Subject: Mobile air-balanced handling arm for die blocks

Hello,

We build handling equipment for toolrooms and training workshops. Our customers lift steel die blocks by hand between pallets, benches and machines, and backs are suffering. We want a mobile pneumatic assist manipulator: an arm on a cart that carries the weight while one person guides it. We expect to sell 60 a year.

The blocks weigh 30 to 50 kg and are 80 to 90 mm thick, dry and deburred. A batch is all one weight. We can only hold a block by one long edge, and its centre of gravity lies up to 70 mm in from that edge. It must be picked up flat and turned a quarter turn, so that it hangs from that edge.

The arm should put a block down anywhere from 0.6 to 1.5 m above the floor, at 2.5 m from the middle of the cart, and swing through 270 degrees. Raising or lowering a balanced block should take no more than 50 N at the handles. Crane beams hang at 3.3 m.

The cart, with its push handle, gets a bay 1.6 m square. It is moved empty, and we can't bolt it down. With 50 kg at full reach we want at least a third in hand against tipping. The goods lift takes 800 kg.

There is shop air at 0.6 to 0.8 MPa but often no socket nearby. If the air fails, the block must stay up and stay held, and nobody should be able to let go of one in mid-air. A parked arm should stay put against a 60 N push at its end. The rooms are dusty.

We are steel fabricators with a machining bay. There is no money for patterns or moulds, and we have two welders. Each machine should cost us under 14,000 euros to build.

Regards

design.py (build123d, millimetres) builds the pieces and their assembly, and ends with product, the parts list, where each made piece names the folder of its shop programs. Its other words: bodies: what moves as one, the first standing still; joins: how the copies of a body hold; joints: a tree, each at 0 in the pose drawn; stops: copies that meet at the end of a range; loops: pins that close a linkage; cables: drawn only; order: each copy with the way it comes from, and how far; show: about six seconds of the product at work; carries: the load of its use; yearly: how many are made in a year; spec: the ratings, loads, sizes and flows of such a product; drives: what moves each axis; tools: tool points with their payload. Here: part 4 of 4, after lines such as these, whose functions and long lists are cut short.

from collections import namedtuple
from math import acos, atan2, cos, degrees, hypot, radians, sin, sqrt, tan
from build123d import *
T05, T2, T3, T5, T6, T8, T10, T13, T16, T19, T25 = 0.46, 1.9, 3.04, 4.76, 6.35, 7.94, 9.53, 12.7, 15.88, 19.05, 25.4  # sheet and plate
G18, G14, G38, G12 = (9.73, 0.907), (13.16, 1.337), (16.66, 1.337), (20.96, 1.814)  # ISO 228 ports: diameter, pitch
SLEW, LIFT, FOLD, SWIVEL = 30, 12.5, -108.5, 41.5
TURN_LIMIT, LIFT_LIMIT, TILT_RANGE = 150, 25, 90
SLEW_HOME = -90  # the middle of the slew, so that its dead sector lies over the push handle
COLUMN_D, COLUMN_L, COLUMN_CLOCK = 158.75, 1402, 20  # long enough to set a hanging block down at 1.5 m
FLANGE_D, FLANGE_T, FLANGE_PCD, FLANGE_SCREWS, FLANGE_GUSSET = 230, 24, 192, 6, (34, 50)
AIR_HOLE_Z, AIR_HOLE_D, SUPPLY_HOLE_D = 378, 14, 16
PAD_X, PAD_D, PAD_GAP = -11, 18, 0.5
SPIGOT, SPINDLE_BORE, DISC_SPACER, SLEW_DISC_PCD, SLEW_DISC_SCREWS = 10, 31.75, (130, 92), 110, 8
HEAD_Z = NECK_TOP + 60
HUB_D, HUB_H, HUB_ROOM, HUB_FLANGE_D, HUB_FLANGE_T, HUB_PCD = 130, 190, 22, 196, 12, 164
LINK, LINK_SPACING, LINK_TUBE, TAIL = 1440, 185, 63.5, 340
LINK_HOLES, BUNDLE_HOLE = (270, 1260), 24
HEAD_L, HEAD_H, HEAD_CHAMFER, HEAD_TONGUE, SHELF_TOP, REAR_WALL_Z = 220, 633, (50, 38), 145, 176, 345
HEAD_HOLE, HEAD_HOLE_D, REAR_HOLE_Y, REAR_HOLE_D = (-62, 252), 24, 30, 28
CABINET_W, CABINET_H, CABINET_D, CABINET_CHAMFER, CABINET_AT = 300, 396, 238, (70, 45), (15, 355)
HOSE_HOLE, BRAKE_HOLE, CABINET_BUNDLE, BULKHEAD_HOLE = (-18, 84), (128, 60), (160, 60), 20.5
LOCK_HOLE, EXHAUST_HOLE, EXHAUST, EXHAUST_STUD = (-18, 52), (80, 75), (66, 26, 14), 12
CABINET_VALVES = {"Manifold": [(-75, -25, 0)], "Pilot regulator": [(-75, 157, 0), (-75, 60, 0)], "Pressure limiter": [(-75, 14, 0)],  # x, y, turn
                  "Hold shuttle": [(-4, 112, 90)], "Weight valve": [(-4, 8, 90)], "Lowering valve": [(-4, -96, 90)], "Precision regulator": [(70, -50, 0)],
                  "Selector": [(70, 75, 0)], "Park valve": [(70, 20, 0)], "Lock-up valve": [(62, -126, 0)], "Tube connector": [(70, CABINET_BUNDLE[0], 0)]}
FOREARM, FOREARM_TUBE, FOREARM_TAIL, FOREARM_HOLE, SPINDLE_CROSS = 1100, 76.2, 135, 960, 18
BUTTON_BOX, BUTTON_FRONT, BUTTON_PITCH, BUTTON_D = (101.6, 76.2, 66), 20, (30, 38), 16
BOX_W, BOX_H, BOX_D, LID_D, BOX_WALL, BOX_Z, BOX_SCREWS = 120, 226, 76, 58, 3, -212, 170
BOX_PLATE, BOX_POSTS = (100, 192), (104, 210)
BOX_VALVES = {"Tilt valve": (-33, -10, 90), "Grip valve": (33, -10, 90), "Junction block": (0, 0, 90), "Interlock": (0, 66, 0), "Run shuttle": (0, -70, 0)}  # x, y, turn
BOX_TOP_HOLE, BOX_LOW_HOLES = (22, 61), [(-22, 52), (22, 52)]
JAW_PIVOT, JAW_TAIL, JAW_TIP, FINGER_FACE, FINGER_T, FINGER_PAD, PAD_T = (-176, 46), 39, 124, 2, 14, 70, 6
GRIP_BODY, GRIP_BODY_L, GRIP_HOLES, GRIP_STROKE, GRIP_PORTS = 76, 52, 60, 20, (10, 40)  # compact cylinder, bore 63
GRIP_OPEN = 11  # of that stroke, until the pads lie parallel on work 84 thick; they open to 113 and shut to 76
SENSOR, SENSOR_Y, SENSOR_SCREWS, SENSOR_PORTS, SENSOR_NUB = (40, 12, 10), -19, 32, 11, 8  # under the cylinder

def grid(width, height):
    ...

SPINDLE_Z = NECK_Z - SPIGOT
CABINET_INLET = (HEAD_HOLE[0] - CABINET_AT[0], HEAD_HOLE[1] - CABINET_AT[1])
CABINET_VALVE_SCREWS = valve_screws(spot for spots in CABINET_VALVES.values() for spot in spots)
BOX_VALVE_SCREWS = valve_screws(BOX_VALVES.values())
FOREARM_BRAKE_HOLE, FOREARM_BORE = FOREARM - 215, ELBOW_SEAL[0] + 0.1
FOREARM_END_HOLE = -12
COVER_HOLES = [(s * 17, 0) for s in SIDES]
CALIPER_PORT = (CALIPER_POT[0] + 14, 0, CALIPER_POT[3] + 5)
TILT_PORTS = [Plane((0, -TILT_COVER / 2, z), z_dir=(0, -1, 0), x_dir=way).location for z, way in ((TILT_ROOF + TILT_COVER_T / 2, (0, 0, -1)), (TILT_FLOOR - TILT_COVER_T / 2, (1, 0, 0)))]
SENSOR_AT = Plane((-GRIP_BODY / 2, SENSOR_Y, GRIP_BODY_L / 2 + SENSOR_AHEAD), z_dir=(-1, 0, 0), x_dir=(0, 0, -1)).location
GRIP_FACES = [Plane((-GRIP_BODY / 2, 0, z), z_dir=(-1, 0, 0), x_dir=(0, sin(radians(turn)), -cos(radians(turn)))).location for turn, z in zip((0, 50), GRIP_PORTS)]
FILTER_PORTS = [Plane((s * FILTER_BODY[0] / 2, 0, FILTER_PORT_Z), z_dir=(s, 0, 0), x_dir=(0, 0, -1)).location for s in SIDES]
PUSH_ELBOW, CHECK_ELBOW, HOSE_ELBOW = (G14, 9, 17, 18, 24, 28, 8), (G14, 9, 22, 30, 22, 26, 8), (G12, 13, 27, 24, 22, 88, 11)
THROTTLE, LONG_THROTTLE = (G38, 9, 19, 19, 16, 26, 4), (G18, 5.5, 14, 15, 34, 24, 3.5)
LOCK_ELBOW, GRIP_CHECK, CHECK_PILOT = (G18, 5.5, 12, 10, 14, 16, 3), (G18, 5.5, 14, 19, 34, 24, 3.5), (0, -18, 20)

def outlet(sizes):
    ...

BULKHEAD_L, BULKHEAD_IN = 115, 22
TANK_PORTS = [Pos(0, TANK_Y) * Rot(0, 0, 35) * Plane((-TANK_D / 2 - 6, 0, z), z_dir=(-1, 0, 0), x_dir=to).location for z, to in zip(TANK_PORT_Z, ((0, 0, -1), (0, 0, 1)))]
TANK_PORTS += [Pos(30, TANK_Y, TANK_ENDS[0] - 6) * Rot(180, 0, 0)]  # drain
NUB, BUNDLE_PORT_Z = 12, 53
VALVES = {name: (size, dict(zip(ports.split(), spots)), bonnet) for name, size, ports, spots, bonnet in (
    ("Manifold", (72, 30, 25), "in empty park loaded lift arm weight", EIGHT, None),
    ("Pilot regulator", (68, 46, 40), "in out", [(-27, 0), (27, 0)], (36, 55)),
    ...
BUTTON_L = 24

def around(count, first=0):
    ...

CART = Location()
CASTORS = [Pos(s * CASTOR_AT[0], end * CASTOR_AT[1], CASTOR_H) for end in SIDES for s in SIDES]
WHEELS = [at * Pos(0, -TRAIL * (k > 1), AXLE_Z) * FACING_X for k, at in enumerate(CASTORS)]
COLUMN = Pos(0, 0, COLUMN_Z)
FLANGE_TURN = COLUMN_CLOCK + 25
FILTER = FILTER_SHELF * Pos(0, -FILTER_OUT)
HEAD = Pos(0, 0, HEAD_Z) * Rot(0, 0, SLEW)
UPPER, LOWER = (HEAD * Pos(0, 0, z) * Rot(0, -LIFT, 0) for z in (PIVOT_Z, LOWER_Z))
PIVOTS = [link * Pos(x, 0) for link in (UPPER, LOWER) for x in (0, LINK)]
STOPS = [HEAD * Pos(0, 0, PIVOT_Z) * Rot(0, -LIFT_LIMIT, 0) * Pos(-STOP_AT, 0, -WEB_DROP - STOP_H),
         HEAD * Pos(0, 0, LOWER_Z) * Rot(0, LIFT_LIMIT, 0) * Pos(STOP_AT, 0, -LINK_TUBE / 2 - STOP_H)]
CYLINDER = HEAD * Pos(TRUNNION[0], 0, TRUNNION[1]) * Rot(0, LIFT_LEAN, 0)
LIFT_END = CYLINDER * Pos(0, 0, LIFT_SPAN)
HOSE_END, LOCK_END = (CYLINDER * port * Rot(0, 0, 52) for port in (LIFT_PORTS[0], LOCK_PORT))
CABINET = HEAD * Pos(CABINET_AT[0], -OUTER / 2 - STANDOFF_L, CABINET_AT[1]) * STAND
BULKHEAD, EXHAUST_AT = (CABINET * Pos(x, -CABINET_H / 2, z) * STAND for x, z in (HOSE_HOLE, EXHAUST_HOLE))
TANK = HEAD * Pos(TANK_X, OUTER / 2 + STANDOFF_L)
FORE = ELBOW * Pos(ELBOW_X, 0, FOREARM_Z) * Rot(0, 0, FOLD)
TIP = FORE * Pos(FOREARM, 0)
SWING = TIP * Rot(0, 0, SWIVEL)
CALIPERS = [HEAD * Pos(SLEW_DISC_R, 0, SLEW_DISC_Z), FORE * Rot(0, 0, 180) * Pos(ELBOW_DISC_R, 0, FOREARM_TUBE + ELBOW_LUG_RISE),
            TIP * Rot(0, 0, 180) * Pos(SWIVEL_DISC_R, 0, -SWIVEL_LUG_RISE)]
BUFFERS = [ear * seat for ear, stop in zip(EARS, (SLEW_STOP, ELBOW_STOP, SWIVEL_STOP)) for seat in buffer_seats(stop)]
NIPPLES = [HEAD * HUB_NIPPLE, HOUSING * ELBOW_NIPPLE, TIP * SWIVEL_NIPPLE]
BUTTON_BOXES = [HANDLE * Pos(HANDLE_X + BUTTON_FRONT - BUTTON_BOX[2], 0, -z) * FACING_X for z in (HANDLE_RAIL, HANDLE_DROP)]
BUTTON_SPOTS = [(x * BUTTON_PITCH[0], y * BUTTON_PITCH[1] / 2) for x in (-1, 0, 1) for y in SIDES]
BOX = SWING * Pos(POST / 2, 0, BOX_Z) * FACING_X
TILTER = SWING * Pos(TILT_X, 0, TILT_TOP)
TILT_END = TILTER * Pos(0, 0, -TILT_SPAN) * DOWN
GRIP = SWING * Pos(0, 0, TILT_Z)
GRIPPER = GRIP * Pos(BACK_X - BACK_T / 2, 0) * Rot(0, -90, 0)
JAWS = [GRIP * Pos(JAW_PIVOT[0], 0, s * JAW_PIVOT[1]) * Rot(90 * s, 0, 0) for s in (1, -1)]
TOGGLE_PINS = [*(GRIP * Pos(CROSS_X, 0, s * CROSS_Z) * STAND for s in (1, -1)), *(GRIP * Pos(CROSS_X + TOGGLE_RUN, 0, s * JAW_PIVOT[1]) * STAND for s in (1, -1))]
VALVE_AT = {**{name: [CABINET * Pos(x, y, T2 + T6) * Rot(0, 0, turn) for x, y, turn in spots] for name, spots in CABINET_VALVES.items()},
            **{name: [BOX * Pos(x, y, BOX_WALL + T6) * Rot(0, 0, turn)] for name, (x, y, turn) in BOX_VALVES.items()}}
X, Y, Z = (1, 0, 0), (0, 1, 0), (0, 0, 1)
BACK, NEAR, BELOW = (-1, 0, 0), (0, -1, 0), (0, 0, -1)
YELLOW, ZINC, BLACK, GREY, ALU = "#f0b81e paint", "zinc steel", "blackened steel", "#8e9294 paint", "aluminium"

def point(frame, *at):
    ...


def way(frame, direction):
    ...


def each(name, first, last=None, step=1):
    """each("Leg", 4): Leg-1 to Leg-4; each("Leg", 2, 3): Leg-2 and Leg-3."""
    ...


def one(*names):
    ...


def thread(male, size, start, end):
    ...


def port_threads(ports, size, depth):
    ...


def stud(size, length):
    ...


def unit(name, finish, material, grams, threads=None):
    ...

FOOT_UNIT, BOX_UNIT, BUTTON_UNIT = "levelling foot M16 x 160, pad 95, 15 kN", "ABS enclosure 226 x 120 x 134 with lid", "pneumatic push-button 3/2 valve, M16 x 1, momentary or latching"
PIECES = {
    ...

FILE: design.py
    "Exhaust silencer": unit("flat exhaust silencer with bulkhead stem M12 x 1.5, tube 10", "white plastic", "acetal (POM)", 25, stud((EXHAUST_STUD, 1.5), BULKHEAD_IN)),
    "Bulkhead": unit("bulkhead hose tail M20 x 1.5 with crimp ferrule", ZINC, "steel", 330, stud((20, 1.5), BULKHEAD_IN)),
    "Silencer": unit("flat sintered silencer G1/2", "dark grey paint", "brass", 35, stud(G12, 12)),
    "Tilt throttle": unit("swivel flow control G3/8, tube 6", "nickel", "brass", 60, stud(G38, 9)),
    "Tilt check valve": unit("swivel pilot-operated check valve with flow control G3/8, tube 6, pilot tube 4, poppet, 0.1 to 1 MPa", "nickel", "brass", 90, stud(G38, 9)),
    "Forearm foam": unit("self-adhesive closed-cell nitrile foam 25 thick, cut to 840 x 60", "black rubber", "rubber NBR", 130),
    "Elbow foam": unit("self-adhesive closed-cell nitrile foam 25 thick, cut to 190 x 116 with a hole 40", "black rubber", "rubber NBR", 50),
    "Grip throttle": unit("long swivel flow control G1/8, tube 4", "#26262a paint", "brass", 45, stud(G18, 5.5)),
    "Grip check valve": unit("swivel pilot-operated check valve with flow control G1/8, tube 4, poppet, 0.1 to 1 MPa", "#26262a paint", "brass", 65, stud(G18, 5.5)),
    "Work sensor": unit("pneumatic proximity switch, 3/2, normally shut, worked by the piston's magnet over 9 mm, tube 4", "black plastic", "PA6-GF30", 15),
    "Receiver": unit("air receiver 5 litres, 1 MPa, with strap", YELLOW, "steel", 4600, port_threads(TANK_PORTS, G14, 11)),
    "Drain cock": unit("drain cock G1/4", "nickel", "brass", 25, stud(G14, 9)),
    "Manifold": unit("push-in air manifold, 7 ports", "blue plastic", "aluminium", 120),
    "Pilot regulator": unit("precision pilot air regulator, 0.01 to 0.8 MPa", "light grey paint", "aluminium", 300),
    "Precision regulator": unit("air-piloted relieving precision regulator, 0.01 to 0.7 MPa", "light grey paint", "aluminium", 640),
    "Pressure limiter": unit("in-line pressure limiter, adjustable up to 0.5 MPa, with a sealable screw", ALU, "aluminium", 80),
    "Hold shuttle": unit("shuttle (OR) valve, tube 4", "black plastic", "PA6-GF30", 40),
    "Weight valve": unit("5/2 pressure sequence valve, set to switch at 0.3 MPa", ALU, "aluminium", 190),
    "Lowering valve": unit("air-piloted 3/2 poppet valve, normally open, with an exhaust throttle, tube 10", ALU, "aluminium", 170),
    "Run shuttle": unit("shuttle (OR) valve with a through port on each input, tube 4", "black plastic", "PA6-GF30", 50),
    "Selector": unit("air-piloted 3/2 selector valve, spring return, 0 to 0.8 MPa", ALU, "aluminium", 150),
    "Park valve": unit("air-piloted 3/2 valve with four outlets, one of them slow to fill, which vents under a pilot of 0.45 MPa", ALU, "aluminium", 170),
    "Lock-up valve": unit("pneumatic lock-up valve, shut without its signal, with sensing port and hand bleed, tube 10", ALU, "aluminium", 200),
    "Tilt valve": unit("5/3 spool valve with two air pilots, one with a through port, centre closed, 0.2 to 0.8 MPa", ALU, "aluminium", 190),
    "Grip valve": unit("detented 5/2 spool valve with two air pilots, 0.15 to 0.8 MPa", ALU, "aluminium", 180),
    "Interlock": unit("air-piloted 5/2 valve, spring return, 0.15 to 0.8 MPa", ALU, "aluminium", 100),
    "Tube connector": unit("multi-tube connector block, 6 ways", "black plastic", "PA6-GF30", 130),
    "Junction block": unit("multi-tube junction block, 10 ways", "black plastic", "PA6-GF30", 150),
    "Valve box": unit(BOX_UNIT, "#c4c4c8 plastic", "ABS", 290, [thread(False, (4, 0.7), (x, y, BOX_D), (x, y, BOX_D - 14)) for x, y in grid(*BOX_POSTS)]),
    "Box lid": unit(BOX_UNIT + ", lid", "#c4c4c8 plastic", "ABS", 270),
    "Button valve": unit(BUTTON_UNIT, "chrome", "brass", 40, stud((BUTTON_D, 1), 8)), "Button": unit(BUTTON_UNIT, "black plastic", "acetal (POM)", 2),
    "Sheet grommet": unit("rubber grommet, hole 24, wall 2", "black rubber", "rubber NBR", 3), "Small grommet": unit("rubber grommet, hole 14, wall 2", "black rubber", "rubber NBR", 1),
    "Tube grommet": unit("rubber grommet, hole 24, wall 5", "black rubber", "rubber NBR", 3), "Box grommet": unit("rubber grommet, hole 24, wall 3", "black rubber", "rubber NBR", 3),
    "Column grommet": unit("rubber grommet, hole 16, wall 7", "black rubber", "rubber NBR", 1), "Forearm grommet": unit("rubber grommet, hole 14, wall 5", "black rubber", "rubber NBR", 1),
    "Head grommet": unit("rubber grommet, hole 28, wall 10", "black rubber", "rubber NBR", 4), "Cap grommet": unit("rubber grommet, hole 16, wall 5", "black rubber", "rubber NBR", 1),
}


def pivot_pieces(k):
    """What is clamped between two cheeks at link pivot k."""
    return [f"Link pin-{k}", f"Bearing spacer-{k}", *(f"{name}-{n}" for name in ("Link bearing inner", "Side ring", "Pin washer", "Pin screw") for n in (k, k + 4))]


LIFT_CASE = [*one("Lift barrel", "Lift head", "Lift cap", "Lift trunnion"), *each("Lift tie rod", 4)]
CABINET_BLOCKS = [copy for name, spots in CABINET_VALVES.items() for copy in each(name, len(spots))]
CABINET_FIXINGS, BOX_FIXINGS = each("Valve screw", len(CABINET_VALVE_SCREWS)), each("Valve screw", len(CABINET_VALVE_SCREWS) + 1, len(CABINET_VALVE_SCREWS + BOX_VALVE_SCREWS))
TILT_CASE = [*one("Tilt barrel", "Tilt head", "Tilt cap"), *each("Tilt tie rod", 4)]
BODIES = {
    "cart": [],
    "head": [*one("Slew hub", "Slew seal", "Slew cap", "Slew O-ring", "Cap grommet", "Grease nipple", "Head floor", "Head shelf", "Head front", "Head rear", "Head cap", "Slew lug", "Caliper", "Cabinet",
                  "Valve plate", "Bulkhead", "Bulkhead nut", "Exhaust silencer", "Exhaust nut", "Sheet grommet", "Head grommet", "Door", "Receiver", "Check valve", "Drain cock"),
             "Elbow fitting-2", "Sheet grommet-6", *each("Small grommet", 2), *each("Hook dowel", 4),
             *each("Slew cup", 2), *each("Hub screw", 8), *each("Head cheek", 2), *each("Stop plate", 2), *each("Lift buffer", 2), *each("Caliper screw", 2), *each("Hook plate", 2),
             *each("Hook screw", 12), *each("Hook small screw", 6), *each("Trunnion flange", 2), *each("Trunnion bush", 2), *each("Trunnion screw", 8), *each("Standoff", 6),
             *each("Standoff screw", 6), *CABINET_BLOCKS, *CABINET_FIXINGS, *each("Door nut", 12), *each("Door screw", 12), *pivot_pieces(1), *pivot_pieces(3)],

    "upper link": [*one("Upper link", "Tail web", "Tail pin"), *each("Link boss", 2), *each("Tail plate", 2), *each("Link bearing outer", 2), *each("Link bearing outer", 5, 6),
                   *each("Tail spacer", 2), *each("Pin washer", 9, 10), *each("Pin screw", 9, 10)],
    "lower link": ["Lower link-1", *each("Link boss", 3, 4), *each("Link bearing outer", 3, 4), *each("Link bearing outer", 7, 8), *each("Tube grommet", 2)],
    "elbow": [*one("Elbow tie", "Elbow housing", "Elbow stop", "Elbow seal", "Elbow disc", "Elbow cap", "Elbow O-ring"), *each("Elbow cheek", 2), *each("Elbow plate", 2), *each("Elbow cup", 2), *each("Elbow disc screw", 6),
              *each("Turn buffer", 3, 4), "Grease nipple-2", *each("Elbow foam", 2), *pivot_pieces(2), *pivot_pieces(4)],
    "forearm": [*one("Forearm", "Elbow spindle", "Forearm end", "Elbow tab washer", "Elbow locknut", "Swivel housing", "Swivel seal", "Swivel cap", "Swivel O-ring", "Forearm grommet"),
                *each("Elbow cone", 2), *each("Swivel cup", 2), *one("Caliper lug", "Swivel lug"), "Grease nipple-3", *each("Caliper", 2, 3), *each("Caliper screw", 3, 6), *each("Tube grommet", 3, 4), *each("Forearm foam", 2)],
    "post": [*one("Swivel spindle", "Swivel disc", "Seal ring", "Swivel tab washer", "Swivel locknut", "Post flange", "Post", "Post boss", "Clevis pin", "Near loop", "Far loop", "Valve box", "Box plate", "Box lid"),
             *one(*BOX_VALVES), *each("Swivel cone", 2), *each("Post screw", 4), *each("Tilt bush", 2), *each("Tilt lug", 2), *each("Clevis clip", 2), *each("Handle pad", 2), *each("Handle plate", 2),
             *each("Handle rail", 2), *each("Handle screw", 8), *each("Button box", 2), *each("Button panel", 2), *each("Button cover", 2), *each("Cover screw", 4), *each("Button valve", 12),
             *each("Button", 12), *each("Sheet grommet", 2, 5), *each("Box screw", 2), *each("Box grommet", 3), *each("Lid screw", 4), *each("Cover nut", 4), *BOX_FIXINGS, *each("Swivel buffer", 2)],
    "gripper": [*one("Back plate", "Jaw block", "Guide bush", "Grip cylinder", "Tilt pin", "Rod pin"), *each("Side plate", 2), *each("Side screw", 16), *each("Grip cylinder screw", 4), *each("Jaw dowel", 2),
                *each("Rod spacer", 2), *each("Grip washer", 4), *each("Grip pin screw", 4), *each("Jaw clip", 4), *each("Side dowel", 4), *each("Sensor screw", 2),
                *one("Grip check valve", "Grip throttle", "Work sensor")],
    "lift cylinder": [*LIFT_CASE, *one("Hose-break valve", "Hose elbow", "Lock elbow", "Silencer")],
    "lift rod": one("Lift rod", "Lift rod nut", "Lift rod eye"),
    "tilt cylinder": [*TILT_CASE, *one("Tilt throttle", "Tilt check valve")],
    "tilt rod": one("Tilt rod", "Tilt rod nut", "Tilt rod eye"),
    "grip rod": [*one("Grip rod", "Crosshead", "Guide sleeve", "Crosshead screw"), *each("Toggle pin", 2), *each("Toggle clip", 2), *each("Toggle clip", 5, 6)],
    **{f"{name} jaw": [f"Jaw-{k}", f"Jaw bush-{k}", f"Finger pad-{k}", f"Toggle pin-{k + 2}", f"Toggle clip-{k + 2}", f"Toggle clip-{k + 6}"] for k, name in ((1, "upper"), (2, "lower"))},
    **{f"{name} toggle": each("Toggle link", k, 4, 2) for k, name in ((1, "upper"), (2, "lower"))},
    **{f"{name} pad": [f"Brake pad-{k}"] for k, name in enumerate(("slew", "elbow", "swivel"), 1)},
    **{f"{name} {k}": [f"{name.capitalize()}-{k}"] for name in ("front wheel", "rear wheel", "castor fork") for k in (1, 2)},
}


def join(kind, these, those):
    """Each of these to one copy, or to its fellow in a list."""
    return [[a, b, kind] for a, b in zip(these, [those] * len(these) if isinstance(those, str) else those)]


JOINS = [
    # MIG fillet welds; the frames are coated after welding
    *join("weld", ["Frame centre-1", *each("Beam", 4), *each("Skirt", 4), *each("Leg", 4)], "Deck-1"), *join("weld", each("Beam", 4), "Frame centre-1"),
    *join("weld", each("Beam", 4), each("Leg", 4)), *join("weld", each("Leg cap", 4), each("Leg", 4)), *join("weld", each("Leg floor", 4), each("Leg", 4)),
    *join("weld", each("Castor plate", 4), ["Beam-3", "Beam-4", "Beam-2", "Beam-1"]),
    *join("weld", [*each("Push foot", 2), *each("Push gusset", 8)], "Push handle-1"), *join("weld", each("Push gusset", 4), "Push foot-1"), *join("weld", each("Push gusset", 5, 8), "Push foot-2"),
    *join("weld", ["Column base-1", "Column flange-1", *each("Base gusset", 4), *each("Flange gusset", 6)], "Column-1"),
    *join("weld", each("Base gusset", 4), "Column base-1"), *join("weld", each("Flange gusset", 6), "Column flange-1"),
    *join("weld", ["Neck tube-1", *each("Flange gusset", 7, 12)], "Neck flange-1"), *join("weld", ["Neck cap-1", *each("Flange gusset", 7, 12)], "Neck tube-1"),
    *(weld for cheek in each("Head cheek", 2) for weld in join("weld", [*one("Head floor", "Head shelf", "Head front", "Head rear", "Head cap"), *each("Stop plate", 2)], cheek)),
    *join("weld", one("Slew lug", "Head front", "Head rear"), "Head floor-1"),
    *join("weld", [*each("Link boss", 2), *each("Tail plate", 2)], "Upper link-1"), *join("weld", each("Tail plate", 2), "Link boss-1"), *join("weld", each("Tail plate", 2), "Tail web-1"),
    *join("weld", each("Link boss", 3, 4), "Lower link-1"),
    *join("weld", [*each("Elbow plate", 2), "Elbow stop-1"], "Elbow housing-1"), ["Elbow stop-1", "Elbow plate-1", "weld"],
    *(weld for cheek in each("Elbow cheek", 2) for weld in join("weld", [*each("Elbow plate", 2), "Elbow tie-1"], cheek)),
    *join("weld", one("Elbow spindle", "Forearm end", "Swivel housing", "Caliper lug", "Swivel lug"), "Forearm-1"),
    *join("weld", ["Post flange-1", "Post boss-1", *each("Tilt lug", 2), *each("Handle pad", 2)], "Post-1"),
    *join("weld", each("Handle plate", 2), one("Near loop", "Far loop")), *join("weld", each("Handle rail", 2), one("Near loop", "Far loop")),
    *join("weld", each("Handle rail", 2), "Button box-1"), *join("weld", one("Near loop", "Far loop"), "Button box-2"), *join("weld", each("Button panel", 2), each("Button box", 2)),
    # the slew spindle, once the neck is welded, bored and coated
    *join("press", one("Neck flange", "Neck cap"), "Slew spindle-1"),
    # bearing rings, seals, bushes, dowels and self-clinching nuts
    *join("press", [*each("Slew cup", 2), "Slew seal-1"], "Slew hub-1"), ["Slew cone-1", "Slew spindle-1", "press"],
    *join("press", [*each("Elbow cup", 2), "Elbow seal-1"], "Elbow housing-1"), ["Elbow cone-1", "Elbow spindle-1", "press"],
    *join("press", [*each("Swivel cup", 2), "Swivel seal-1"], "Swivel housing-1"), ["Swivel cone-1", "Swivel spindle-1", "press"],
    *join("press", each("Link bearing outer", 5, 8), each("Link boss", 4)), *join("press", each("Trunnion bush", 2), each("Trunnion flange", 2)),
    *join("press", each("Tilt bush", 2), "Post boss-1"), *join("press", each("Jaw bush", 2), each("Jaw", 2)), ["Guide bush-1", "Jaw block-1", "press"],
    *join("press", each("Hook dowel", 2), "Head cheek-1"), *join("press", each("Hook dowel", 3, 4), "Head cheek-2"), *join("press", each("Side dowel", 4), 2 * one("Back plate", "Jaw block")),
    *join("press", each("Door nut", 12), "Door-1"), *join("press", each("Cover nut", 4), 2 * each("Button cover", 2)),
    # each dust cap is pushed in by hand, and held by the grip of its O-ring
    *join("press", 2 * one("Slew O-ring", "Elbow O-ring", "Swivel O-ring"), one("Slew cap", "Elbow cap", "Swivel cap", "Slew hub", "Elbow housing", "Swivel housing")),
    *join("glue", each("Finger pad", 2), each("Jaw", 2)), ["Rating plate-1", "Column-1", "glue"],
    *join("glue", each("Forearm foam", 2), "Forearm-1"), *join("glue", each("Elbow foam", 2), each("Elbow cheek", 2)),
]


def joint(name, kind, on, moves, frame, axis, limits=None, **more):
    return {"name": name, "type": kind, "on": on, "moves": moves, "at": point(frame), "axis": way(frame, axis), **({"range": limits} if limits else {}), **more}


def turning(pose):
    return [-TURN_LIMIT - pose, TURN_LIMIT - pose]


LIFT_RANGE, GRIP_RANGE = [-LIFT_LIMIT - LIFT, LIFT_LIMIT - LIFT], [-GRIP_OPEN, GRIP_STROKE - GRIP_OPEN]
# It works on its feet, where 50 kg at full reach leaves a factor of 1.5 against tipping; the castors move it unloaded, with the arm folded and its brakes on.
JOINTS = [
    joint("slew", "hinge", "cart", "head", HEAD, Z, turning(SLEW - SLEW_HOME)),
    joint("lift", "hinge", "head", "upper link", UPPER, NEAR, LIFT_RANGE),
    joint("lower pivot", "hinge", "head", "lower link", LOWER, NEAR),
    joint("level", "hinge", "upper link", "elbow", PIVOTS[1], NEAR),
    joint("elbow", "hinge", "elbow", "forearm", FORE, Z, turning(FOLD)),
    joint("swivel", "hinge", "forearm", "post", SWING, Z, turning(SWIVEL)),
    joint("tilt", "hinge", "post", "gripper", GRIP, NEAR, [0, TILT_RANGE]),
    joint("grip", "slide", "gripper", "grip rod", GRIPPER, Z, GRIP_RANGE),
    joint("trunnion", "hinge", "head", "lift cylinder", CYLINDER, Y),
    joint("lift stroke", "slide", "lift cylinder", "lift rod", CYLINDER, Z),
    joint("clevis", "hinge", "post", "tilt cylinder", TILTER, Y),
    joint("tilt stroke", "slide", "tilt cylinder", "tilt rod", TILTER, BELOW),
    *(joint(f"{name} jaw", "hinge", "gripper", f"{name} jaw", at, Z) for name, at in zip(("upper", "lower"), JAWS)),
    *(joint(f"{name} toggle", "hinge", "grip rod", f"{name} toggle", at, Z) for name, at in zip(("upper", "lower"), TOGGLE_PINS)),
    *(joint(f"{name} brake", "slide", on, f"{name} pad", at * Pos(PAD_X, 0), Z, [0, PAD_GAP], holds_by="load") for name, on, at in zip(("slew", "elbow", "swivel"), ("head", "forearm", "forearm"), CALIPERS)),
    *(joint(f"front wheel {k}", "hinge", "cart", f"front wheel {k}", WHEELS[k - 1], Z) for k in (1, 2)),
    *(joint(f"castor fork {k}", "hinge", "cart", f"castor fork {k}", CASTORS[k + 1], Z) for k in (1, 2)),
    *(joint(f"rear wheel {k}", "hinge", f"castor fork {k}", f"rear wheel {k}", WHEELS[k + 1], Z) for k in (1, 2)),
]
LOOPS = [{"between": [a, b], "at": point(at), "axis": way(at, axis)} for a, b, at, axis in (
    ("lower link", "elbow", PIVOTS[3], Y), ("lift rod", "upper link", LIFT_END, Y), ("tilt rod", "gripper", TILT_END, Y),
    ("upper toggle", "upper jaw", TOGGLE_PINS[2], Z), ("lower toggle", "lower jaw", TOGGLE_PINS[3], Z))]
STOP_LIST = [{"joint": name, "at": at, "between": [a, b]} for name, at, a, b in (
    *(("slew", end, "Slew lug-1", buffer) for end, buffer in zip(turning(SLEW - SLEW_HOME), each("Turn buffer", 2))),
    *(("elbow", end, "Caliper lug-1", buffer) for end, buffer in zip(turning(FOLD), each("Turn buffer", 3, 4))),
    *(("swivel", end, "Swivel lug-1", buffer) for end, buffer in zip(turning(SWIVEL), each("Swivel buffer", 2)[::-1])),
    ("tilt", 0, "Tilt rod-1", "Tilt cap-1"), ("tilt", TILT_RANGE, "Tilt rod-1", "Tilt head-1"), *(("grip", end, "Grip rod-1", "Grip cylinder-1") for end in GRIP_RANGE),
    ("lift", LIFT_RANGE[0], "Lower link-1", "Lift buffer-2"), ("lift", LIFT_RANGE[1], "Tail web-1", "Lift buffer-1"))]

# Rated at 0.5 MPa: the rod side of bore 140 on the 340 tail, the rod side of bore 63 on 126, and the full face of bore 63. Tilt and grip peak at 0.6 MPa;
# the limiter, set on the first machine, keeps the lift to about 61 kg in the jaws. The work weighs up to 50 kg, with its centre of gravity at most 300 ahead of the tilt pin.
# The lift's brake is its rod lock. Tilt and grip are held by the air that the check valves in their cylinders' ports trap
DRIVES = [{"joint": "lift", "by": one("Lift barrel", "Lift rod"), "rated": 2400, "peak": 2480, "speed": 20, "brake": True},
          {"joint": "tilt", "by": one("Tilt barrel", "Tilt rod"), "rated": 176, "peak": 211, "speed": 60, "brake": True},
          {"joint": "grip", "by": one("Grip cylinder", "Grip rod"), "rated": 1550, "peak": 1860, "speed": 20, "brake": True}]


# ---------------------------------------------------------------- order of assembly
def put(copies, frame=CART, side=Z, travel=300):
    return {"put": [copies] if isinstance(copies, str) else copies, "from": way(frame, side), "travel": travel}


def first(*copies):
    return {"put": list(copies)}


def built(name, steps, frame=CART, side=Z, travel=300):
    return [{"group": name, "steps": steps}, put(f"@{name}", frame, side, travel)]


def both_sides(name, count, frame, travel=80, start=0):
    return [put(each(name, start + 1, start + count), frame, NEAR, travel), put(each(name, start + count + 1, start + 2 * count), frame, Y, travel)]


def radially(copies, turns, travel=150):
    return [put(copy, turn, X, travel) for copy, turn in zip(copies, turns)]


def cups_in(name):
    """Both cups, pressed into their housing on the bench."""
    return [put(f"{name} cup-1", side=BELOW, travel=60), put(f"{name} cup-2", travel=60)]


def cone_on(name):
    """The seal goes on its land first; a sleeve on the inner ring drives the lower cone home; the housing closes over both."""
    return [put(f"{name} seal-1"), put(f"{name} cone-1")]


def locked(name, come=lambda copy: put(copy, travel=80)):
    """The sliding upper cone, which the locknut sets until the play is gone, and the dust cap."""
    cap = [first(f"{name} cap-1"), put(f"{name} O-ring-1", side=BELOW, travel=20), *[put("Cap grommet-1", travel=20)] * (name == "Slew")]
    return [*map(come, (f"{name} cone-2", *one(f"{name} tab washer", f"{name} locknut"))), {"group": f"{name.lower()} cap", "steps": cap}, come(f"@{name.lower()} cap")]


def into_head(copy):
    return {"put": [copy], "path": [[0, 0, 100], [300 * v for v in way(HEAD, X)]]}


def buffers_on(name, first_copy, seats):
    return [put(f"{name}-{k}", seat, Z, 30) for k, seat in enumerate(seats, first_copy)]


def link_bearings(frame, *pivots):
    return [step for k in pivots for step in (put([f"Link bearing outer-{k + 4}", f"Link bearing inner-{k + 4}"], frame, Y, 60), put(f"Bearing spacer-{k}", frame, NEAR, 160),
                                              put([f"Link bearing outer-{k}", f"Link bearing inner-{k}"], frame, NEAR, 60),
                                              put(f"Side ring-{k}", frame, NEAR, 30), put(f"Side ring-{k + 4}", frame, Y, 30))]


def pinned(k):
    return [put(f"Link pin-{k}", HEAD, NEAR, 200), *(put(f"{name}-{n}", HEAD, side, 50) for n, side in ((k, NEAR), (k + 4, Y)) for name in ("Pin washer", "Pin screw"))]


def braked(k, side):
    return [put([f"Caliper-{k}", f"Brake pad-{k}"], CALIPERS[k - 1], X, 200), put(each("Caliper screw", 2 * k - 1, 2 * k), CALIPERS[k - 1], side, 50)]


ORDER = [
    first("Deck-1"), put("Frame centre-1", side=BELOW), put(each("Beam", 4), side=BELOW), *radially(each("Leg", 4), around(4, 45)), put(each("Leg cap", 4)), put(each("Leg floor", 4), side=BELOW),
    put(each("Castor plate", 4), side=BELOW), put(each("Skirt", 4), side=BELOW),
    put(each("Ballast", 4), side=BELOW), put(each("Ballast screw", 16), side=BELOW, travel=60),
    *(put([f"Fixed castor-{k}", f"Front wheel-{k}"], side=BELOW) for k in (1, 2)), *(put([f"Swivel castor-{k}", f"Castor fork-{k}", f"Rear wheel-{k}"], side=BELOW) for k in (1, 2)),
    put(each("Castor screw", 16), side=BELOW, travel=220),
    *(step for k in range(1, 5) for step in built(f"foot {k}", [first(f"Foot pad-{k}", f"Foot stem-{k}"), put(f"Foot nut-{k}", travel=90), put(f"Foot washer-{k}", travel=90)], side=BELOW, travel=100)),
    *built("push handle", [first("Push handle-1"), put(each("Push foot", 2), side=BELOW, travel=50), *radially(each("Push gusset", 8), 2 * around(4), 80)]), put(each("Push screw", 8), travel=120),
    *built("column", [first("Column base-1"), put("Column-1"), *radially(each("Base gusset", 4), around(4, COLUMN_CLOCK)), put("Column flange-1"),
                      *radially(each("Flange gusset", 6), around(FLANGE_SCREWS, FLANGE_TURN + 30))]), put(each("Base screw", 12), travel=100),
    put("Rating plate-1", side=NEAR, travel=100), put("Filter bracket-1", side=NEAR, travel=100), put(each("Bracket screw", 2), side=NEAR, travel=100),
    put(one("Filter regulator", "Filter knob", "Filter bowl", "Bowl latch", "Bowl drain", "Gauge"), side=BELOW, travel=100), put("Filter nut-1", travel=90),
    put("Elbow fitting-1", side=BACK, travel=50), put("Straight fitting-1", side=X, travel=50), put("Column grommet-1", side=X, travel=30),
    *built("neck", [first("Neck flange-1"), put("Neck tube-1"), put("Neck cap-1"),
                    *radially(each("Flange gusset", 7, 12), around(FLANGE_SCREWS, FLANGE_TURN + 30)), put("Slew spindle-1")]), put(each("Neck screw", 6), travel=200),
    put("Disc spacer-1"), put("Slew disc-1"), put(each("Slew disc screw", SLEW_DISC_SCREWS)), *buffers_on("Turn buffer", 1, BUFFERS[:2]), *cone_on("Slew"),
    *built("head", [first("Head floor-1"), put("Slew lug-1", side=BELOW, travel=100), put("Head cheek-2", HEAD, Y), put("Head shelf-1", HEAD, NEAR), put(each("Stop plate", 2), HEAD, NEAR),
                    put("Head cap-1", HEAD, NEAR), put("Head cheek-1", HEAD, NEAR), put("Head front-1", HEAD, X), put("Head rear-1", HEAD, BACK), *both_sides("Hook dowel", 2, HEAD, 40),
                    *built("hub", [first("Slew hub-1"), *cups_in("Slew")], side=BELOW), put(each("Hub screw", 8), side=BELOW, travel=100), put("Grease nipple-1", HEAD, X, 80)]),
    *locked("Slew", into_head),
    *(put(f"Lift buffer-{k}", at, Z, 60) for k, at in enumerate(STOPS, 1)), *braked(1, NEAR), put("Head grommet-1", HEAD, BACK, 30),
    put("Hook plate-2", HEAD, Y), put(each("Hook screw", 7, 12), HEAD, Y, 60), put(each("Hook small screw", 4, 6), HEAD, Y, 60),
    *built("lift cylinder", [first(*LIFT_CASE, "Lift rod-1"), put("Lift rod nut-1", CYLINDER, Z, 100), put("Lift rod eye-1", CYLINDER, Z, 100),
                             put("Hose-break valve-1", CYLINDER, BACK, 60), put(one("Hose elbow", "Silencer"), CYLINDER, BACK, 60), put("Lock elbow-1", CYLINDER, BACK, 40)], HEAD, NEAR),
    put("Hook plate-1", HEAD, NEAR), put(each("Hook screw", 6), HEAD, NEAR, 60), put(each("Hook small screw", 3), HEAD, NEAR, 60),
    *(step for k, side in ((1, NEAR), (2, Y)) for step in built(f"trunnion {k}", [first(f"Trunnion flange-{k}"), put(f"Trunnion bush-{k}", HEAD, [-v for v in side], 50)], HEAD, side, 80)),
    *both_sides("Trunnion screw", 4, HEAD),
    *built("lower link", [first("Lower link-1"), put("Link boss-3", LOWER, BACK), put("Link boss-4", LOWER, X), *link_bearings(LOWER, 3, 4), put(each("Tube grommet", 2), LOWER, BELOW, 40)], LOWER, X),
    *pinned(3),
    *built("upper link", [first("Upper link-1"), put("Link boss-1", UPPER, BACK), put("Link boss-2", UPPER, X), *both_sides("Tail plate", 1, UPPER), put("Tail web-1", UPPER, BELOW, 100),
                          *link_bearings(UPPER, 1, 2)], UPPER, X, 650),
    *pinned(1), put(each("Tail spacer", 2), UPPER, BACK, 100), put("Tail pin-1", HEAD, NEAR, 120), *both_sides("Pin washer", 1, HEAD, start=8), *both_sides("Pin screw", 1, HEAD, start=8),
    *built("elbow", [first("Elbow housing-1"), put("Elbow plate-1", side=BELOW), put("Elbow plate-2"), put("Elbow stop-1", side=BELOW), put("Elbow cheek-2", HEAD, Y), put("Elbow tie-1", HEAD, NEAR), put("Elbow cheek-1", HEAD, NEAR),
                     *cups_in("Elbow"), put("Elbow disc-1", side=BELOW), put(each("Elbow disc screw", 6), side=BELOW, travel=50), put("Grease nipple-2", HEAD, X, 30),
                     *buffers_on("Turn buffer", 3, BUFFERS[2:4])], HEAD, X),
    *pinned(2), *pinned(4), *both_sides("Elbow foam", 1, HEAD, 60),
    *built("forearm", [first("Forearm-1"), put("Elbow spindle-1", travel=150), put("Swivel housing-1", FORE, X), put("Forearm end-1", FORE, BACK), put("Caliper lug-1"), put("Swivel lug-1", side=BELOW),
                       *cups_in("Swivel"), put("Grease nipple-3", NIPPLES[2], Z, 30), *cone_on("Elbow"),
                       put("Tube grommet-3", travel=40), put("Tube grommet-4", FORE, BACK, 40), put("Forearm grommet-1", side=BELOW, travel=30),
                       *both_sides("Forearm foam", 1, FORE, 60)], side=BELOW),
    *locked("Elbow"), *braked(2, Y),
    *built("post", [first("Post-1"), put("Post flange-1"), put("Post boss-1", side=BELOW), put(each("Tilt lug", 2), SWING, BACK), *both_sides("Handle pad", 1, SWING), *both_sides("Tilt bush", 1, SWING),
                    put("Swivel spindle-1"), put(each("Post screw", 4), travel=200), put("Swivel disc-1"), put("Seal ring-1"), *cone_on("Swivel"), *buffers_on("Swivel buffer", 1, BUFFERS[4:])], side=BELOW),
    *locked("Swivel"), *braked(3, Y),
    *built("handles", [first("Button box-2"), put("Near loop-1", SWING, NEAR), put("Far loop-1", SWING, Y), put(each("Handle plate", 2), travel=100),
                       put("Handle rail-1", SWING, Y, 40), put("Handle rail-2", SWING, NEAR, 40), put("Button box-1", SWING, X), put(each("Button panel", 2), SWING, X),
                       *(put([f"Button valve-{k}", f"Button-{k}"], SWING, X, 60) for k in range(1, 13)),
                       *(step for k in (1, 2) for step in built(f"button cover {k}", [first(f"Button cover-{k}"), put(f"Cover nut-{k}", travel=20), put(f"Cover nut-{k + 2}", side=BELOW, travel=20),
                                                                                     put(each("Sheet grommet", 2 * k, 2 * k + 1), SWING, BACK, 30)], SWING, BACK, 60)),
                       put(each("Cover screw", 2), side=BELOW, travel=30), put(each("Cover screw", 3, 4), travel=30)], SWING, X),
    *both_sides("Handle screw", 4, SWING, 60),
    *built("valve box", [first("Valve box-1"), put("Box grommet-1", travel=30), put(each("Box grommet", 2, 3), side=BELOW, travel=30)], SWING, X, 120),
    put("Box plate-1", SWING, X, 120), put(each("Box screw", 2), SWING, X, 120), put(one(*BOX_VALVES), SWING, X, 120), put(BOX_FIXINGS, SWING, X, 120),
    put("Box lid-1", SWING, X, 80), put(each("Lid screw", 4), SWING, X, 100),
    *built("tilt cylinder", [first(*TILT_CASE, "Tilt rod-1"), put("Tilt rod nut-1", side=BELOW, travel=80), put("Tilt rod eye-1", side=BELOW, travel=80),
                             put(one("Tilt throttle", "Tilt check valve"), SWING, NEAR, 40)], SWING, BACK, 150),
    put("Clevis pin-1", SWING, NEAR, 80), put("Clevis clip-1", SWING, BACK, 40), put("Clevis clip-2", SWING, BACK, 40),
    *built("gripper", [first("Back plate-1"), put(one("Grip cylinder", "Grip rod"), GRIP, BACK, 80), put(each("Grip cylinder screw", 4), GRIP, BACK, 80), put("Crosshead-1", GRIP, BACK, 60),
                       put("Guide sleeve-1", GRIP, BACK, 60), put("Crosshead screw-1", GRIP, BACK, 90), put(one("Grip check valve", "Grip throttle", "Work sensor"), side=BELOW, travel=60),
                       put(each("Sensor screw", 2), side=BELOW, travel=60),
                       *built("jaws", [first("Jaw block-1"), put("Guide bush-1", GRIP, X, 40), *(step for k, side in ((1, Z), (2, BELOW)) for step in built(
                           f"jaw {k}", [first(f"Jaw-{k}"), put(f"Jaw bush-{k}", GRIP, NEAR, 40), put(f"Finger pad-{k}", JAWS[k - 1], NEAR, 20)], side=side, travel=60)),
                           put(each("Jaw dowel", 2), GRIP, NEAR, 120), put(each("Jaw clip", 4), GRIP, BACK, 20)], GRIP, BACK, 100),
                       put(each("Toggle pin", 4), GRIP, NEAR, 80), *both_sides("Toggle link", 2, GRIP), put(each("Toggle clip", 8), GRIP, BACK, 9),
                       *both_sides("Side dowel", 2, GRIP), *both_sides("Side plate", 1, GRIP), *both_sides("Side screw", 8, GRIP)], side=BELOW),
    put("Tilt pin-1", GRIP, NEAR, 130), put(each("Rod spacer", 2), GRIP, BACK, 100), put("Rod pin-1", GRIP, NEAR, 130), *both_sides("Grip washer", 2, GRIP), *both_sides("Grip pin screw", 2, GRIP),
    put(each("Standoff", 5, 6), HEAD, Y, 60), *built("receiver", [first("Receiver-1"), put(["Check valve-1", "Elbow fitting-2"], TANK * TANK_PORTS[0], Z, 50), put("Drain cock-1", side=BELOW, travel=40)], HEAD, Y), put(each("Standoff screw", 5, 6), HEAD, Y, 200),
    put(each("Standoff", 4), HEAD, NEAR, 60), put("Cabinet-1", HEAD, NEAR), put("Sheet grommet-6", HEAD, NEAR, 30), put("Valve plate-1", HEAD, NEAR), put(each("Standoff screw", 4), HEAD, NEAR),
    put(CABINET_BLOCKS, HEAD, NEAR), put(CABINET_FIXINGS, HEAD, NEAR),
    put(one("Bulkhead", "Exhaust silencer"), side=BELOW, travel=60), put(one("Bulkhead nut", "Exhaust nut"), travel=30), put("Sheet grommet-1", HEAD, X, 30), put(each("Small grommet", 2), side=BELOW, travel=30),
    *built("door", [first("Door-1"), put(each("Door nut", 6), HEAD, X, 20), put(each("Door nut", 7, 12), HEAD, BACK, 20)], HEAD, NEAR, 120),
    put(each("Door screw", 6), HEAD, BACK, 40), put(each("Door screw", 7, 12), HEAD, X, 40),
]

# ---------------------------------------------------------------- air lines
# The machine is all pneumatic: no motor, board or electric sensor. Rails and what they feed:
# - Shop air, 0.6 to 0.8 MPa, 120 l/min on average and 550 in a fast lift: red tube 10 x 7 to the filter-regulator. Shutting it off and opening the receiver's cock vents the rail.
# - Main rail, set to 0.6 MPa and over 0.5 at full flow: red tube 10 x 7 up the column and the slew spindle, check valve, receiver, tube 10 x 7 to the manifold.
# - Balance: the two pilot regulators (empty 0.26 MPa, loaded 0.40) feed the selector, which pilots the precision regulator through the limiter (about 0.43). That fills and vents
#   the lift cylinder's rod side through the lowering valve, the lock-up valve, the black hose and the hose-break valve; the cap side breathes through the silencer.
# - Work signal: the sensor on the grip cylinder passes the closing line's air only while the piston stands where the jaws hold work 80 to 90 thick.
# - Weight valve: it reads the lift cylinder's own pressure at the lock-up valve, and signals "heavy" over 0.3 MPa and "light" under it.
# - Load: the load buttons draw on the work signal. They switch the selector through the hold shuttle, and "heavy" then keeps it switched; no button unloads the arm.
# - Release: the interlock passes "open" to the grip valve only on "light". Otherwise it sends it to the lowering valve, which bleeds the cylinder slowly:
#   hanging work sinks and keeps the pressure up, so the jaws stay shut; work that is set down lets it fall, the balance goes back to empty, and the jaws open.
# - Run signal: "light" or the work signal (run shuttle), through both park buttons in series to the park valve. That opens the lock-up valve, and frees the slew caliper (tube 6),
#   the other two (tubes 4) and, last, the rod lock (tube 4). So park, lost work, a burst tube or a rail under 0.45 MPa locks all four arm joints by their springs.
#   The lock-up valve's hand bleed vents the cylinder under the locked arm, after lost work or for service.
# - The arm bundle runs in the lower link and the forearm to the junction block: main rail, brake line, and the load, light, lower and run signals.
# - Tilt valve: two red tubes 6; the gripper turns while a button is held, and stays when it is let go. A black tube 4 takes the "down" signal on
#   to the check valve in the cylinder's rod port, which otherwise stays shut and holds the gripper even if a tube bursts.
# - Grip valve: two black tubes 4; it keeps its last setting,
#   and the check valve in the cylinder's port keeps the jaws shut until the opening line is under pressure.
# - Each station has six buttons: close, open, down, up and load (momentary), and park (latching). A lower button feeds the third port of its upper fellow,
#   so either gives the signal. Close, open, down and up draw on the run signal behind the park buttons, so park cuts them too.
RED, HOSE, BLUE = "#e02020 plastic", "black rubber", "#2a6fd0 plastic"


def on(body, frame, *spots):
    """Points of an air line on one body: (x, y, z), or (x, y, z, direction)."""
    return [(body, Vector(point(frame, *spot[:3])), Vector(way(frame, spot[3])) if len(spot) > 3 else None) for spot in spots]


def line(diameter, finish, *stretches):
    """A point without a direction takes that of the arc through its neighbours."""
    spots, through = [spot for stretch in stretches for spot in stretch], []
    for k, (body, at, direction) in enumerate(spots):
        if direction is None:
            before, after = at - spots[k - 1][1], spots[k + 1][1] - at
            direction = (before.normalized() * after.length + after.normalized() * before.length).normalized()
        through.append([body, [round(v, 2) for v in at], [round(v, 4) for v in direction]])
    return {"d": diameter, "finish": finish, "through": through}


def nub(name, port, copy=0):
    """The mouth of a valve's port, in the frame of its cabinet or box."""
    size, ports, _ = VALVES[name]
    return tuple(((BOX if name in BOX_VALVES else CABINET).inverse() * VALVE_AT[name][copy] * Pos(*ports[port], size[2] + NUB)).position)


def arch(start, end, height=0):
    """From a port's mouth over to another, clear of the knobs."""
    run = Vector(end[0] - start[0], end[1] - start[1])
    top = max(start[2] + min(run.length / 2, 70), end[2] + min(run.length / 2, 70), height)
    return [(*start, Z), ((start[0] + end[0]) / 2, (start[1] + end[1]) / 2, top, tuple(run)), (*end, BELOW)]


def mouth(body, frame, sizes, direction):
    return on(body, frame, (*outlet(sizes), direction))


CABINET_LINES = [(6, ("Manifold", "empty"), ("Pilot regulator", "in")), (6, ("Pilot regulator", "out"), ("Selector", "empty")),
                 (6, ("Manifold", "loaded"), ("Pilot regulator", "in", 1)), (6, ("Pilot regulator", "out", 1), ("Selector", "loaded")),
                 (4, ("Tube connector", "load"), ("Hold shuttle", "load")), (4, ("Weight valve", "heavy"), ("Hold shuttle", "heavy")), (4, ("Hold shuttle", "out"), ("Selector", "pilot")),
                 (6, ("Selector", "out"), ("Pressure limiter", "in")), (6, ("Pressure limiter", "out"), ("Precision regulator", "pilot")),
                 (10, ("Manifold", "lift"), ("Precision regulator", "in")), (10, ("Precision regulator", "out"), ("Lowering valve", "in")), (10, ("Lowering valve", "out"), ("Lock-up valve", "in")),
                 (4, ("Tube connector", "lower"), ("Lowering valve", "pilot")), (4, ("Lock-up valve", "sense"), ("Weight valve", "pilot")),
                 (4, ("Manifold", "weight"), ("Weight valve", "in")), (4, ("Weight valve", "light"), ("Tube connector", "light")),
                 (6, ("Manifold", "park"), ("Park valve", "in")), (4, ("Tube connector", "run"), ("Park valve", "pilot")), (4, ("Park valve", "free"), ("Lock-up valve", "signal")),
                 (4, ("Park valve", "brakes"), ("Tube connector", "brakes")), (6, ("Manifold", "arm"), ("Tube connector", "main"))]
BOX_LINES = [*((("Junction block", way_out), to) for way_out, to in (
    ("tilt", ("Tilt valve", "in")), ("down", ("Tilt valve", "down")), ("up", ("Tilt valve", "up")), ("grip", ("Grip valve", "in")), ("close", ("Grip valve", "close")),
    ("open", ("Interlock", "in")), ("lower", ("Interlock", "lower")), ("light", ("Run shuttle", "light")), ("work", ("Run shuttle", "buttons")), ("run", ("Run shuttle", "out")))),
    (("Interlock", "out"), ("Grip valve", "open")), (("Run shuttle", "interlock"), ("Interlock", "pilot"))]
PORT_END = VALVES["Tube connector"][0][0] / 2
LINK_FLOOR, FORE_MID = -LINK_TUBE / 2, FOREARM_TUBE / 2
CABINET_LOOP = [*on("head", CABINET, (CABINET_W / 2 + 3, *CABINET_BUNDLE, X)), *on("head", HEAD, (240, -166, 520), (335, -152, 492), (402, -118, 405)),
                *on("lower link", HEAD, (385, -70, 321), (325, -22, 280)), *on("lower link", LOWER, (LINK_HOLES[0] + 1, 0, LINK_FLOOR - 8, (-0.1, 0.1, 1)))]
SWIVEL_LOOP = [*on("forearm", FORE, (FOREARM_HOLE, 0, FOREARM_TUBE + 5, (0, -0.1, 1))), *on("forearm", TIP, (-138, -28, 180), (-108, -98, 226), (-52, -154, 165)),
               *on("post", TIP, (20, -138, 58), (82, -68, 0), (90, 28, -28)), *on("post", BOX, (BOX_TOP_HOLE[0] - 0.5, BOX_H / 2 + 5, BOX_TOP_HOLE[1] + 0.5, (0.15, -1, -0.15)))]
UPPER_LOOP = [*on("post", BOX, (BOX_LOW_HOLES[1][0], -BOX_H / 2 - 3, BOX_LOW_HOLES[1][1], NEAR)), *on("post", SWING, (100, 20, -398), (160, 10, -427), (240, -5, -400), (285, -14, -360)),
              *on("post", BUTTON_BOXES[0], (*COVER_HOLES[0], -3, Z))]
LOWER_LOOP = [*on("post", BUTTON_BOXES[0], (*COVER_HOLES[1], -3, BELOW)), *on("post", SWING, (279, 22, -401, BELOW), (345, 55, -500), (378, 80, -599), (350, 52, -725), (279, 20, -827, BELOW)),
              *on("post", BUTTON_BOXES[1], (*COVER_HOLES[1], -3, Z))]


HOSE_LOOP = [(-10, -192, -30), (-38, -192, -125), (-95, -192, -211), (-170, -188, -246), (-244, -178, -228), (-301, -162, -180), (-351, -135, -118)]
CAP_BRANCH, ROD_BRANCH = on("gripper", GRIP, (-5, 0, -70, BACK)), on("gripper", GRIP, (-20, 36, -71, BACK))


def to_gripper(k):
    """The way of one of the three thin tubes from the valve box down to the gripper."""
    return [*on("post", SWING, (82, 4 * k - 15, -491), (105, 4 * k - 5, -658), (88, 8 * k, -770)), *on("gripper", GRIP, (35, 20 * k, -52))]


def sensor_port(side):
    return on("gripper", GRIPPER * SENSOR_AT, (side * SENSOR_PORTS / 2, 0, SENSOR[2] + SENSOR_NUB, BELOW))


def from_box(valve, port, shift):
    """From a valve in the box out through its floor."""
    (x, y, z), (hole_x, hole_z) = nub(valve, port), BOX_LOW_HOLES[0]
    hole = hole_x + shift[0], hole_z + shift[1]
    return on("post", BOX, (x, y, z, Z), ((3 * x + hole[0]) / 4, y - 24, z + 24, (hole[0] - x, -90, 0)), (hole[0], -BOX_H / 2 + 8, hole[1], NEAR), (hole[0], -BOX_H / 2 - 15, hole[1], NEAR))


CABLES = [
    line(10, RED, on("cart", CART, (-600, -80, 275, (1, -0.2, 0.25)), (-481, -120, 318), (-354, -160, 366), (-236, -175, 437), (-162, -165, 515), (-115, -150, 610), (-90, -135, 718)),
         mouth("cart", FILTER * FILTER_PORTS[0], PUSH_ELBOW, BACK)),
    line(10, RED, on("cart", FILTER * FILTER_PORTS[1], (0, 0, 26, Z)), on("cart", CART, (136, -124, 868), (218, -105, 830), (258, -65, 745), (229, -30, 682), (160, -6, 662)),
         on("cart", COLUMN, (COLUMN_D / 2, 0, AIR_HOLE_Z, BACK), (50, 0, AIR_HOLE_Z, BACK), (0, 0, AIR_HOLE_Z + 50, Z)), on("cart", CART, (0, 0, SPINDLE_Z, Z), (0, 0, HEAD_Z + HUB_H + 18, Z)),
         on("head", HEAD, (-38, 12, 246, (-1, 0.3, 0)), (-HEAD_L / 2, REAR_HOLE_Y - 1, HEAD_HOLE[1] - 5, BACK), (-158, 50, 222), (-152, 98, 190, (0.45, 1, 0))), mouth("head", TANK * TANK_PORTS[0], CHECK_ELBOW, BACK)),
    line(10, HOSE, mouth("head", TANK * TANK_PORTS[1], PUSH_ELBOW, X), on("head", HEAD, (-148, 98, 362), (-166, 60, 330), (-160, 38, 280), (-118, REAR_HOLE_Y + 1, HEAD_HOLE[1] + 5, X), (-98, REAR_HOLE_Y + 1, HEAD_HOLE[1] + 5, X),
                                                                         (HEAD_HOLE[0], -8, HEAD_HOLE[1] + 3, NEAR)), on("head", CABINET, *arch((*CABINET_INLET, 44), nub("Manifold", "in")))),
    *(line(d, BLUE, on("head", CABINET, *arch(nub(*a), nub(*b), 125 if d < 10 else 0))) for d, a, b in CABINET_LINES),
    line(10, BLUE, on("head", CABINET, (*nub("Lock-up valve", "out"), Z), (47, -116, 127, (-1, 0.1, 0.1)), (HOSE_HOLE[0], -160, HOSE_HOLE[1], NEAR)), on("head", BULKHEAD, (0, 0, -BULKHEAD_IN, Z))),
    line(10, BLUE, on("head", CABINET, (*nub("Precision regulator", "exhaust"), Z), (58, -112, 104, (0.4, -1, 0))), on("head", EXHAUST_AT, (0, 0, -BULKHEAD_IN, Z))),
    line(22, HOSE, on("head", BULKHEAD, (0, 0, BULKHEAD_L, Z)), on("head", HEAD, *HOSE_LOOP[:4]), on("lift cylinder", HEAD, *HOSE_LOOP[4:]), mouth("lift cylinder", HOSE_END, HOSE_ELBOW, BACK)),
    line(4, HOSE, on("head", CABINET, (*nub("Park valve", "lock"), Z), (55, -40, 135, (-0.5, -1, 0)), (LOCK_HOLE[0], -178, LOCK_HOLE[1], NEAR), (LOCK_HOLE[0], -CABINET_H / 2 - 10, LOCK_HOLE[1], NEAR)),
         on("head", HEAD * Pos(0, 14), *HOSE_LOOP[:4]), on("lift cylinder", HEAD * Pos(0, 14), *HOSE_LOOP[4:]), mouth("lift cylinder", LOCK_END, LOCK_ELBOW, BACK)),  # tied behind the hose
    line(6, HOSE, on("head", CABINET, (*nub("Park valve", "slew"), Z), (115, -20, 95, (0.4, -1, 0)), (BRAKE_HOLE[0], -170, BRAKE_HOLE[1], NEAR), (BRAKE_HOLE[0], -CABINET_H / 2 - 5, BRAKE_HOLE[1], NEAR)),
         on("head", HEAD, (172, -110, 85), (184, -30, 10)), on("head", CALIPERS[0], (CALIPER_PORT[0] - 10, 0, CALIPER_PORT[2] + 5, BELOW))),
    line(14, HOSE, on("head", VALVE_AT["Tube connector"][0], (PORT_END, 0, BUNDLE_PORT_Z, X)), CABINET_LOOP,
         on("lower link", LOWER, (LINK_HOLES[0] + 48, 0, 10, X), (LINK_HOLES[1] - 42, 0, 8, X), (LINK_HOLES[1], 0, LINK_FLOOR - 2, BELOW)),
         on("elbow", HEAD, (1262, 10, 456), (1282, 70, 378), (1400, 170, 406), (1520, 242, 449)),
         on("forearm", FORE, (-FOREARM_TAIL - 30, 0, FORE_MID + FOREARM_END_HOLE - 2, X), (-FOREARM_TAIL + 10, 0, FORE_MID + FOREARM_END_HOLE - 2, X), (-35, 0, FORE_MID, X), (FOREARM_HOLE - 44, 0, FORE_MID, X)),
         SWIVEL_LOOP, on("post", VALVE_AT["Junction block"][0], (PORT_END, 0, BUNDLE_PORT_Z, BACK))),
    line(17, HOSE, CABINET_LOOP), line(17, HOSE, SWIVEL_LOOP), line(15, HOSE, UPPER_LOOP), line(15, HOSE, LOWER_LOOP),  # spiral wrap
    line(12, HOSE, on("post", VALVE_AT["Junction block"][0], (-PORT_END, 0, BUNDLE_PORT_Z, BACK)), on("post", BOX, (BOX_LOW_HOLES[1][0], -BOX_H / 2 - 3, BOX_LOW_HOLES[1][1], NEAR))),
    line(4, HOSE, on("forearm", FORE, (-60, 0, FORE_MID + 4, BACK), (-FOREARM_TAIL + 10, 0, FORE_MID + FOREARM_END_HOLE + 7.2, BACK), (-FOREARM_TAIL - 20, 0, FORE_MID + FOREARM_END_HOLE + 7.2, BACK),
                     (-184, -44, 62, Z)), on("forearm", CALIPERS[1], (CALIPER_PORT[0] - 8, 5, CALIPER_PORT[2], NEAR))),
    line(4, HOSE, on("forearm", FORE, (FOREARM_BRAKE_HOLE - 28, 0, FORE_MID - 8, X), (FOREARM_BRAKE_HOLE, 0, 2, BELOW)), on("forearm", CALIPERS[2], (CALIPER_PORT[0] + 24, 0, CALIPER_PORT[2], BACK), (*CALIPER_PORT, BACK))),
    *(line(4, BLUE, on("post", BOX, *arch(nub(*a), nub(*b)))) for a, b in BOX_LINES),
    line(6, RED, from_box("Tilt valve", "cap", (-4, -3)), on("post", SWING, (78, -28, -414), (50, -45, -478), (-10, -60, -501), (-90, -60, -464)), on("tilt cylinder", SWING, (-124, -54, -380)),
         mouth("tilt cylinder", TILTER * TILT_PORTS[0], THROTTLE, BACK)),
    line(6, RED, from_box("Tilt valve", "rod", (-3, 4)), on("post", SWING, (88, -30, -466), (53, -48, -533), (-20, -55, -552)), mouth("tilt cylinder", TILTER * TILT_PORTS[1], THROTTLE, BACK)),
    line(4, HOSE, on("post", BOX, (*nub("Tilt valve", "check"), Z), (-19, -33, 75, (0, -1, -0.1)), *((BOX_LOW_HOLES[0][0], -BOX_H / 2 + y, BOX_LOW_HOLES[0][1] - 6.5, NEAR) for y in (8, -15))),
         on("post", SWING, (69, -21, -440), (66, -27, -530), (36, -47, -585), (-20, -58, -607)), on("tilt cylinder", SWING, (-95, -60, -600, BACK)),
         on("tilt cylinder", TILTER * TILT_PORTS[1], (*CHECK_PILOT, Y))),
    line(4, HOSE, from_box("Grip valve", "cap", (4, -3)), to_gripper(0), CAP_BRANCH, mouth("gripper", GRIPPER * GRIP_FACES[0], GRIP_CHECK, BACK)),
    line(4, HOSE, from_box("Grip valve", "rod", (4, 2)), to_gripper(1), ROD_BRANCH, mouth("gripper", GRIPPER * GRIP_FACES[1], LONG_THROTTLE, BACK)),
    line(4, HOSE, ROD_BRANCH, on("gripper", GRIPPER * GRIP_FACES[0], (*CHECK_PILOT, Y))),

    line(4, HOSE, CAP_BRANCH, on("gripper", GRIP, (-50, SENSOR_Y, -80, BACK)), sensor_port(1)),
    line(4, HOSE, on("post", BOX, (*nub("Run shuttle", "work"), Z), *((BOX_LOW_HOLES[0][0] + 2, -BOX_H / 2 + y, BOX_LOW_HOLES[0][1] + 6, NEAR) for y in (8, -15))),
         to_gripper(-1), on("gripper", GRIP, (-55, SENSOR_Y, -87, BACK)), sensor_port(-1)),
    *(line(3, BLUE, on("post", box, *((COVER_HOLES[hole][0] + x / 9, (y + 3 * port) / 6, z, Z) for z in (-3, 4)), (x, y + 1.2 * port, BUTTON_BOX[2] + T5 - BUTTON_L, Z)))
      for hole, box in enumerate(BUTTON_BOXES) for x, y in BUTTON_SPOTS for port in ((-3, 3) if hole or (x, y) == BUTTON_SPOTS[-1] else (-3, 0, 3))),  # to each button's ports
]


def inside(frame, fitting):
    """Just inside an elbow fitting's mouth."""
    return point(frame * Pos(outlet(fitting)), -2, 0, 0)


def air(start, end):
    return {"of": "air", "bar": 6, "in": start, "out": end, "bore": 7}


product = {
    "name": "Mobile pneumatic assist manipulator",
    "yearly": 60,
    "pieces": PIECES,
    "bodies": BODIES,
    "joins": JOINS,
    "joints": JOINTS,
    "loops": LOOPS,
    "stops": STOP_LIST,
    "drives": DRIVES,
    "tools": [{"on": "Jaw block-1", "at": point(GRIP, JAW_PIVOT[0] - JAW_TIP + FINGER_PAD / 2, 0, 0), "payload_kg": 50}],
    "carries": [{"on": ["Finger pad-2"], "newtons": 490}],
    "cables": CABLES,
    "order": ORDER,
    "show": [{"move": {"lift": -30, "elbow": 50, "swivel": -70, "grip": -GRIP_OPEN}, "seconds": 1.4}, {"move": {"grip": 0}, "seconds": 0.4}, {"move": {"lift": 8}, "seconds": 1},
             {"move": {"slew": -95, "elbow": 140, "swivel": -150, "tilt": TILT_RANGE}, "seconds": 1.8}, {"move": {"lift": -22}, "seconds": 0.8}, {"move": {"grip": -GRIP_OPEN}, "seconds": 0.4},
             {"move": {"slew": 0, "lift": 0, "elbow": 0, "swivel": 0, "tilt": 0, "grip": 0}, "seconds": 1.6}],
    "spec": {"grams": 696000, "flows": [air(inside(FILTER * FILTER_PORTS[0], PUSH_ELBOW), point(FILTER * FILTER_PORTS[1], 0, 0, 24)),
                                        air(inside(TANK * TANK_PORTS[0], CHECK_ELBOW), inside(TANK * TANK_PORTS[1], PUSH_ELBOW))]},
}
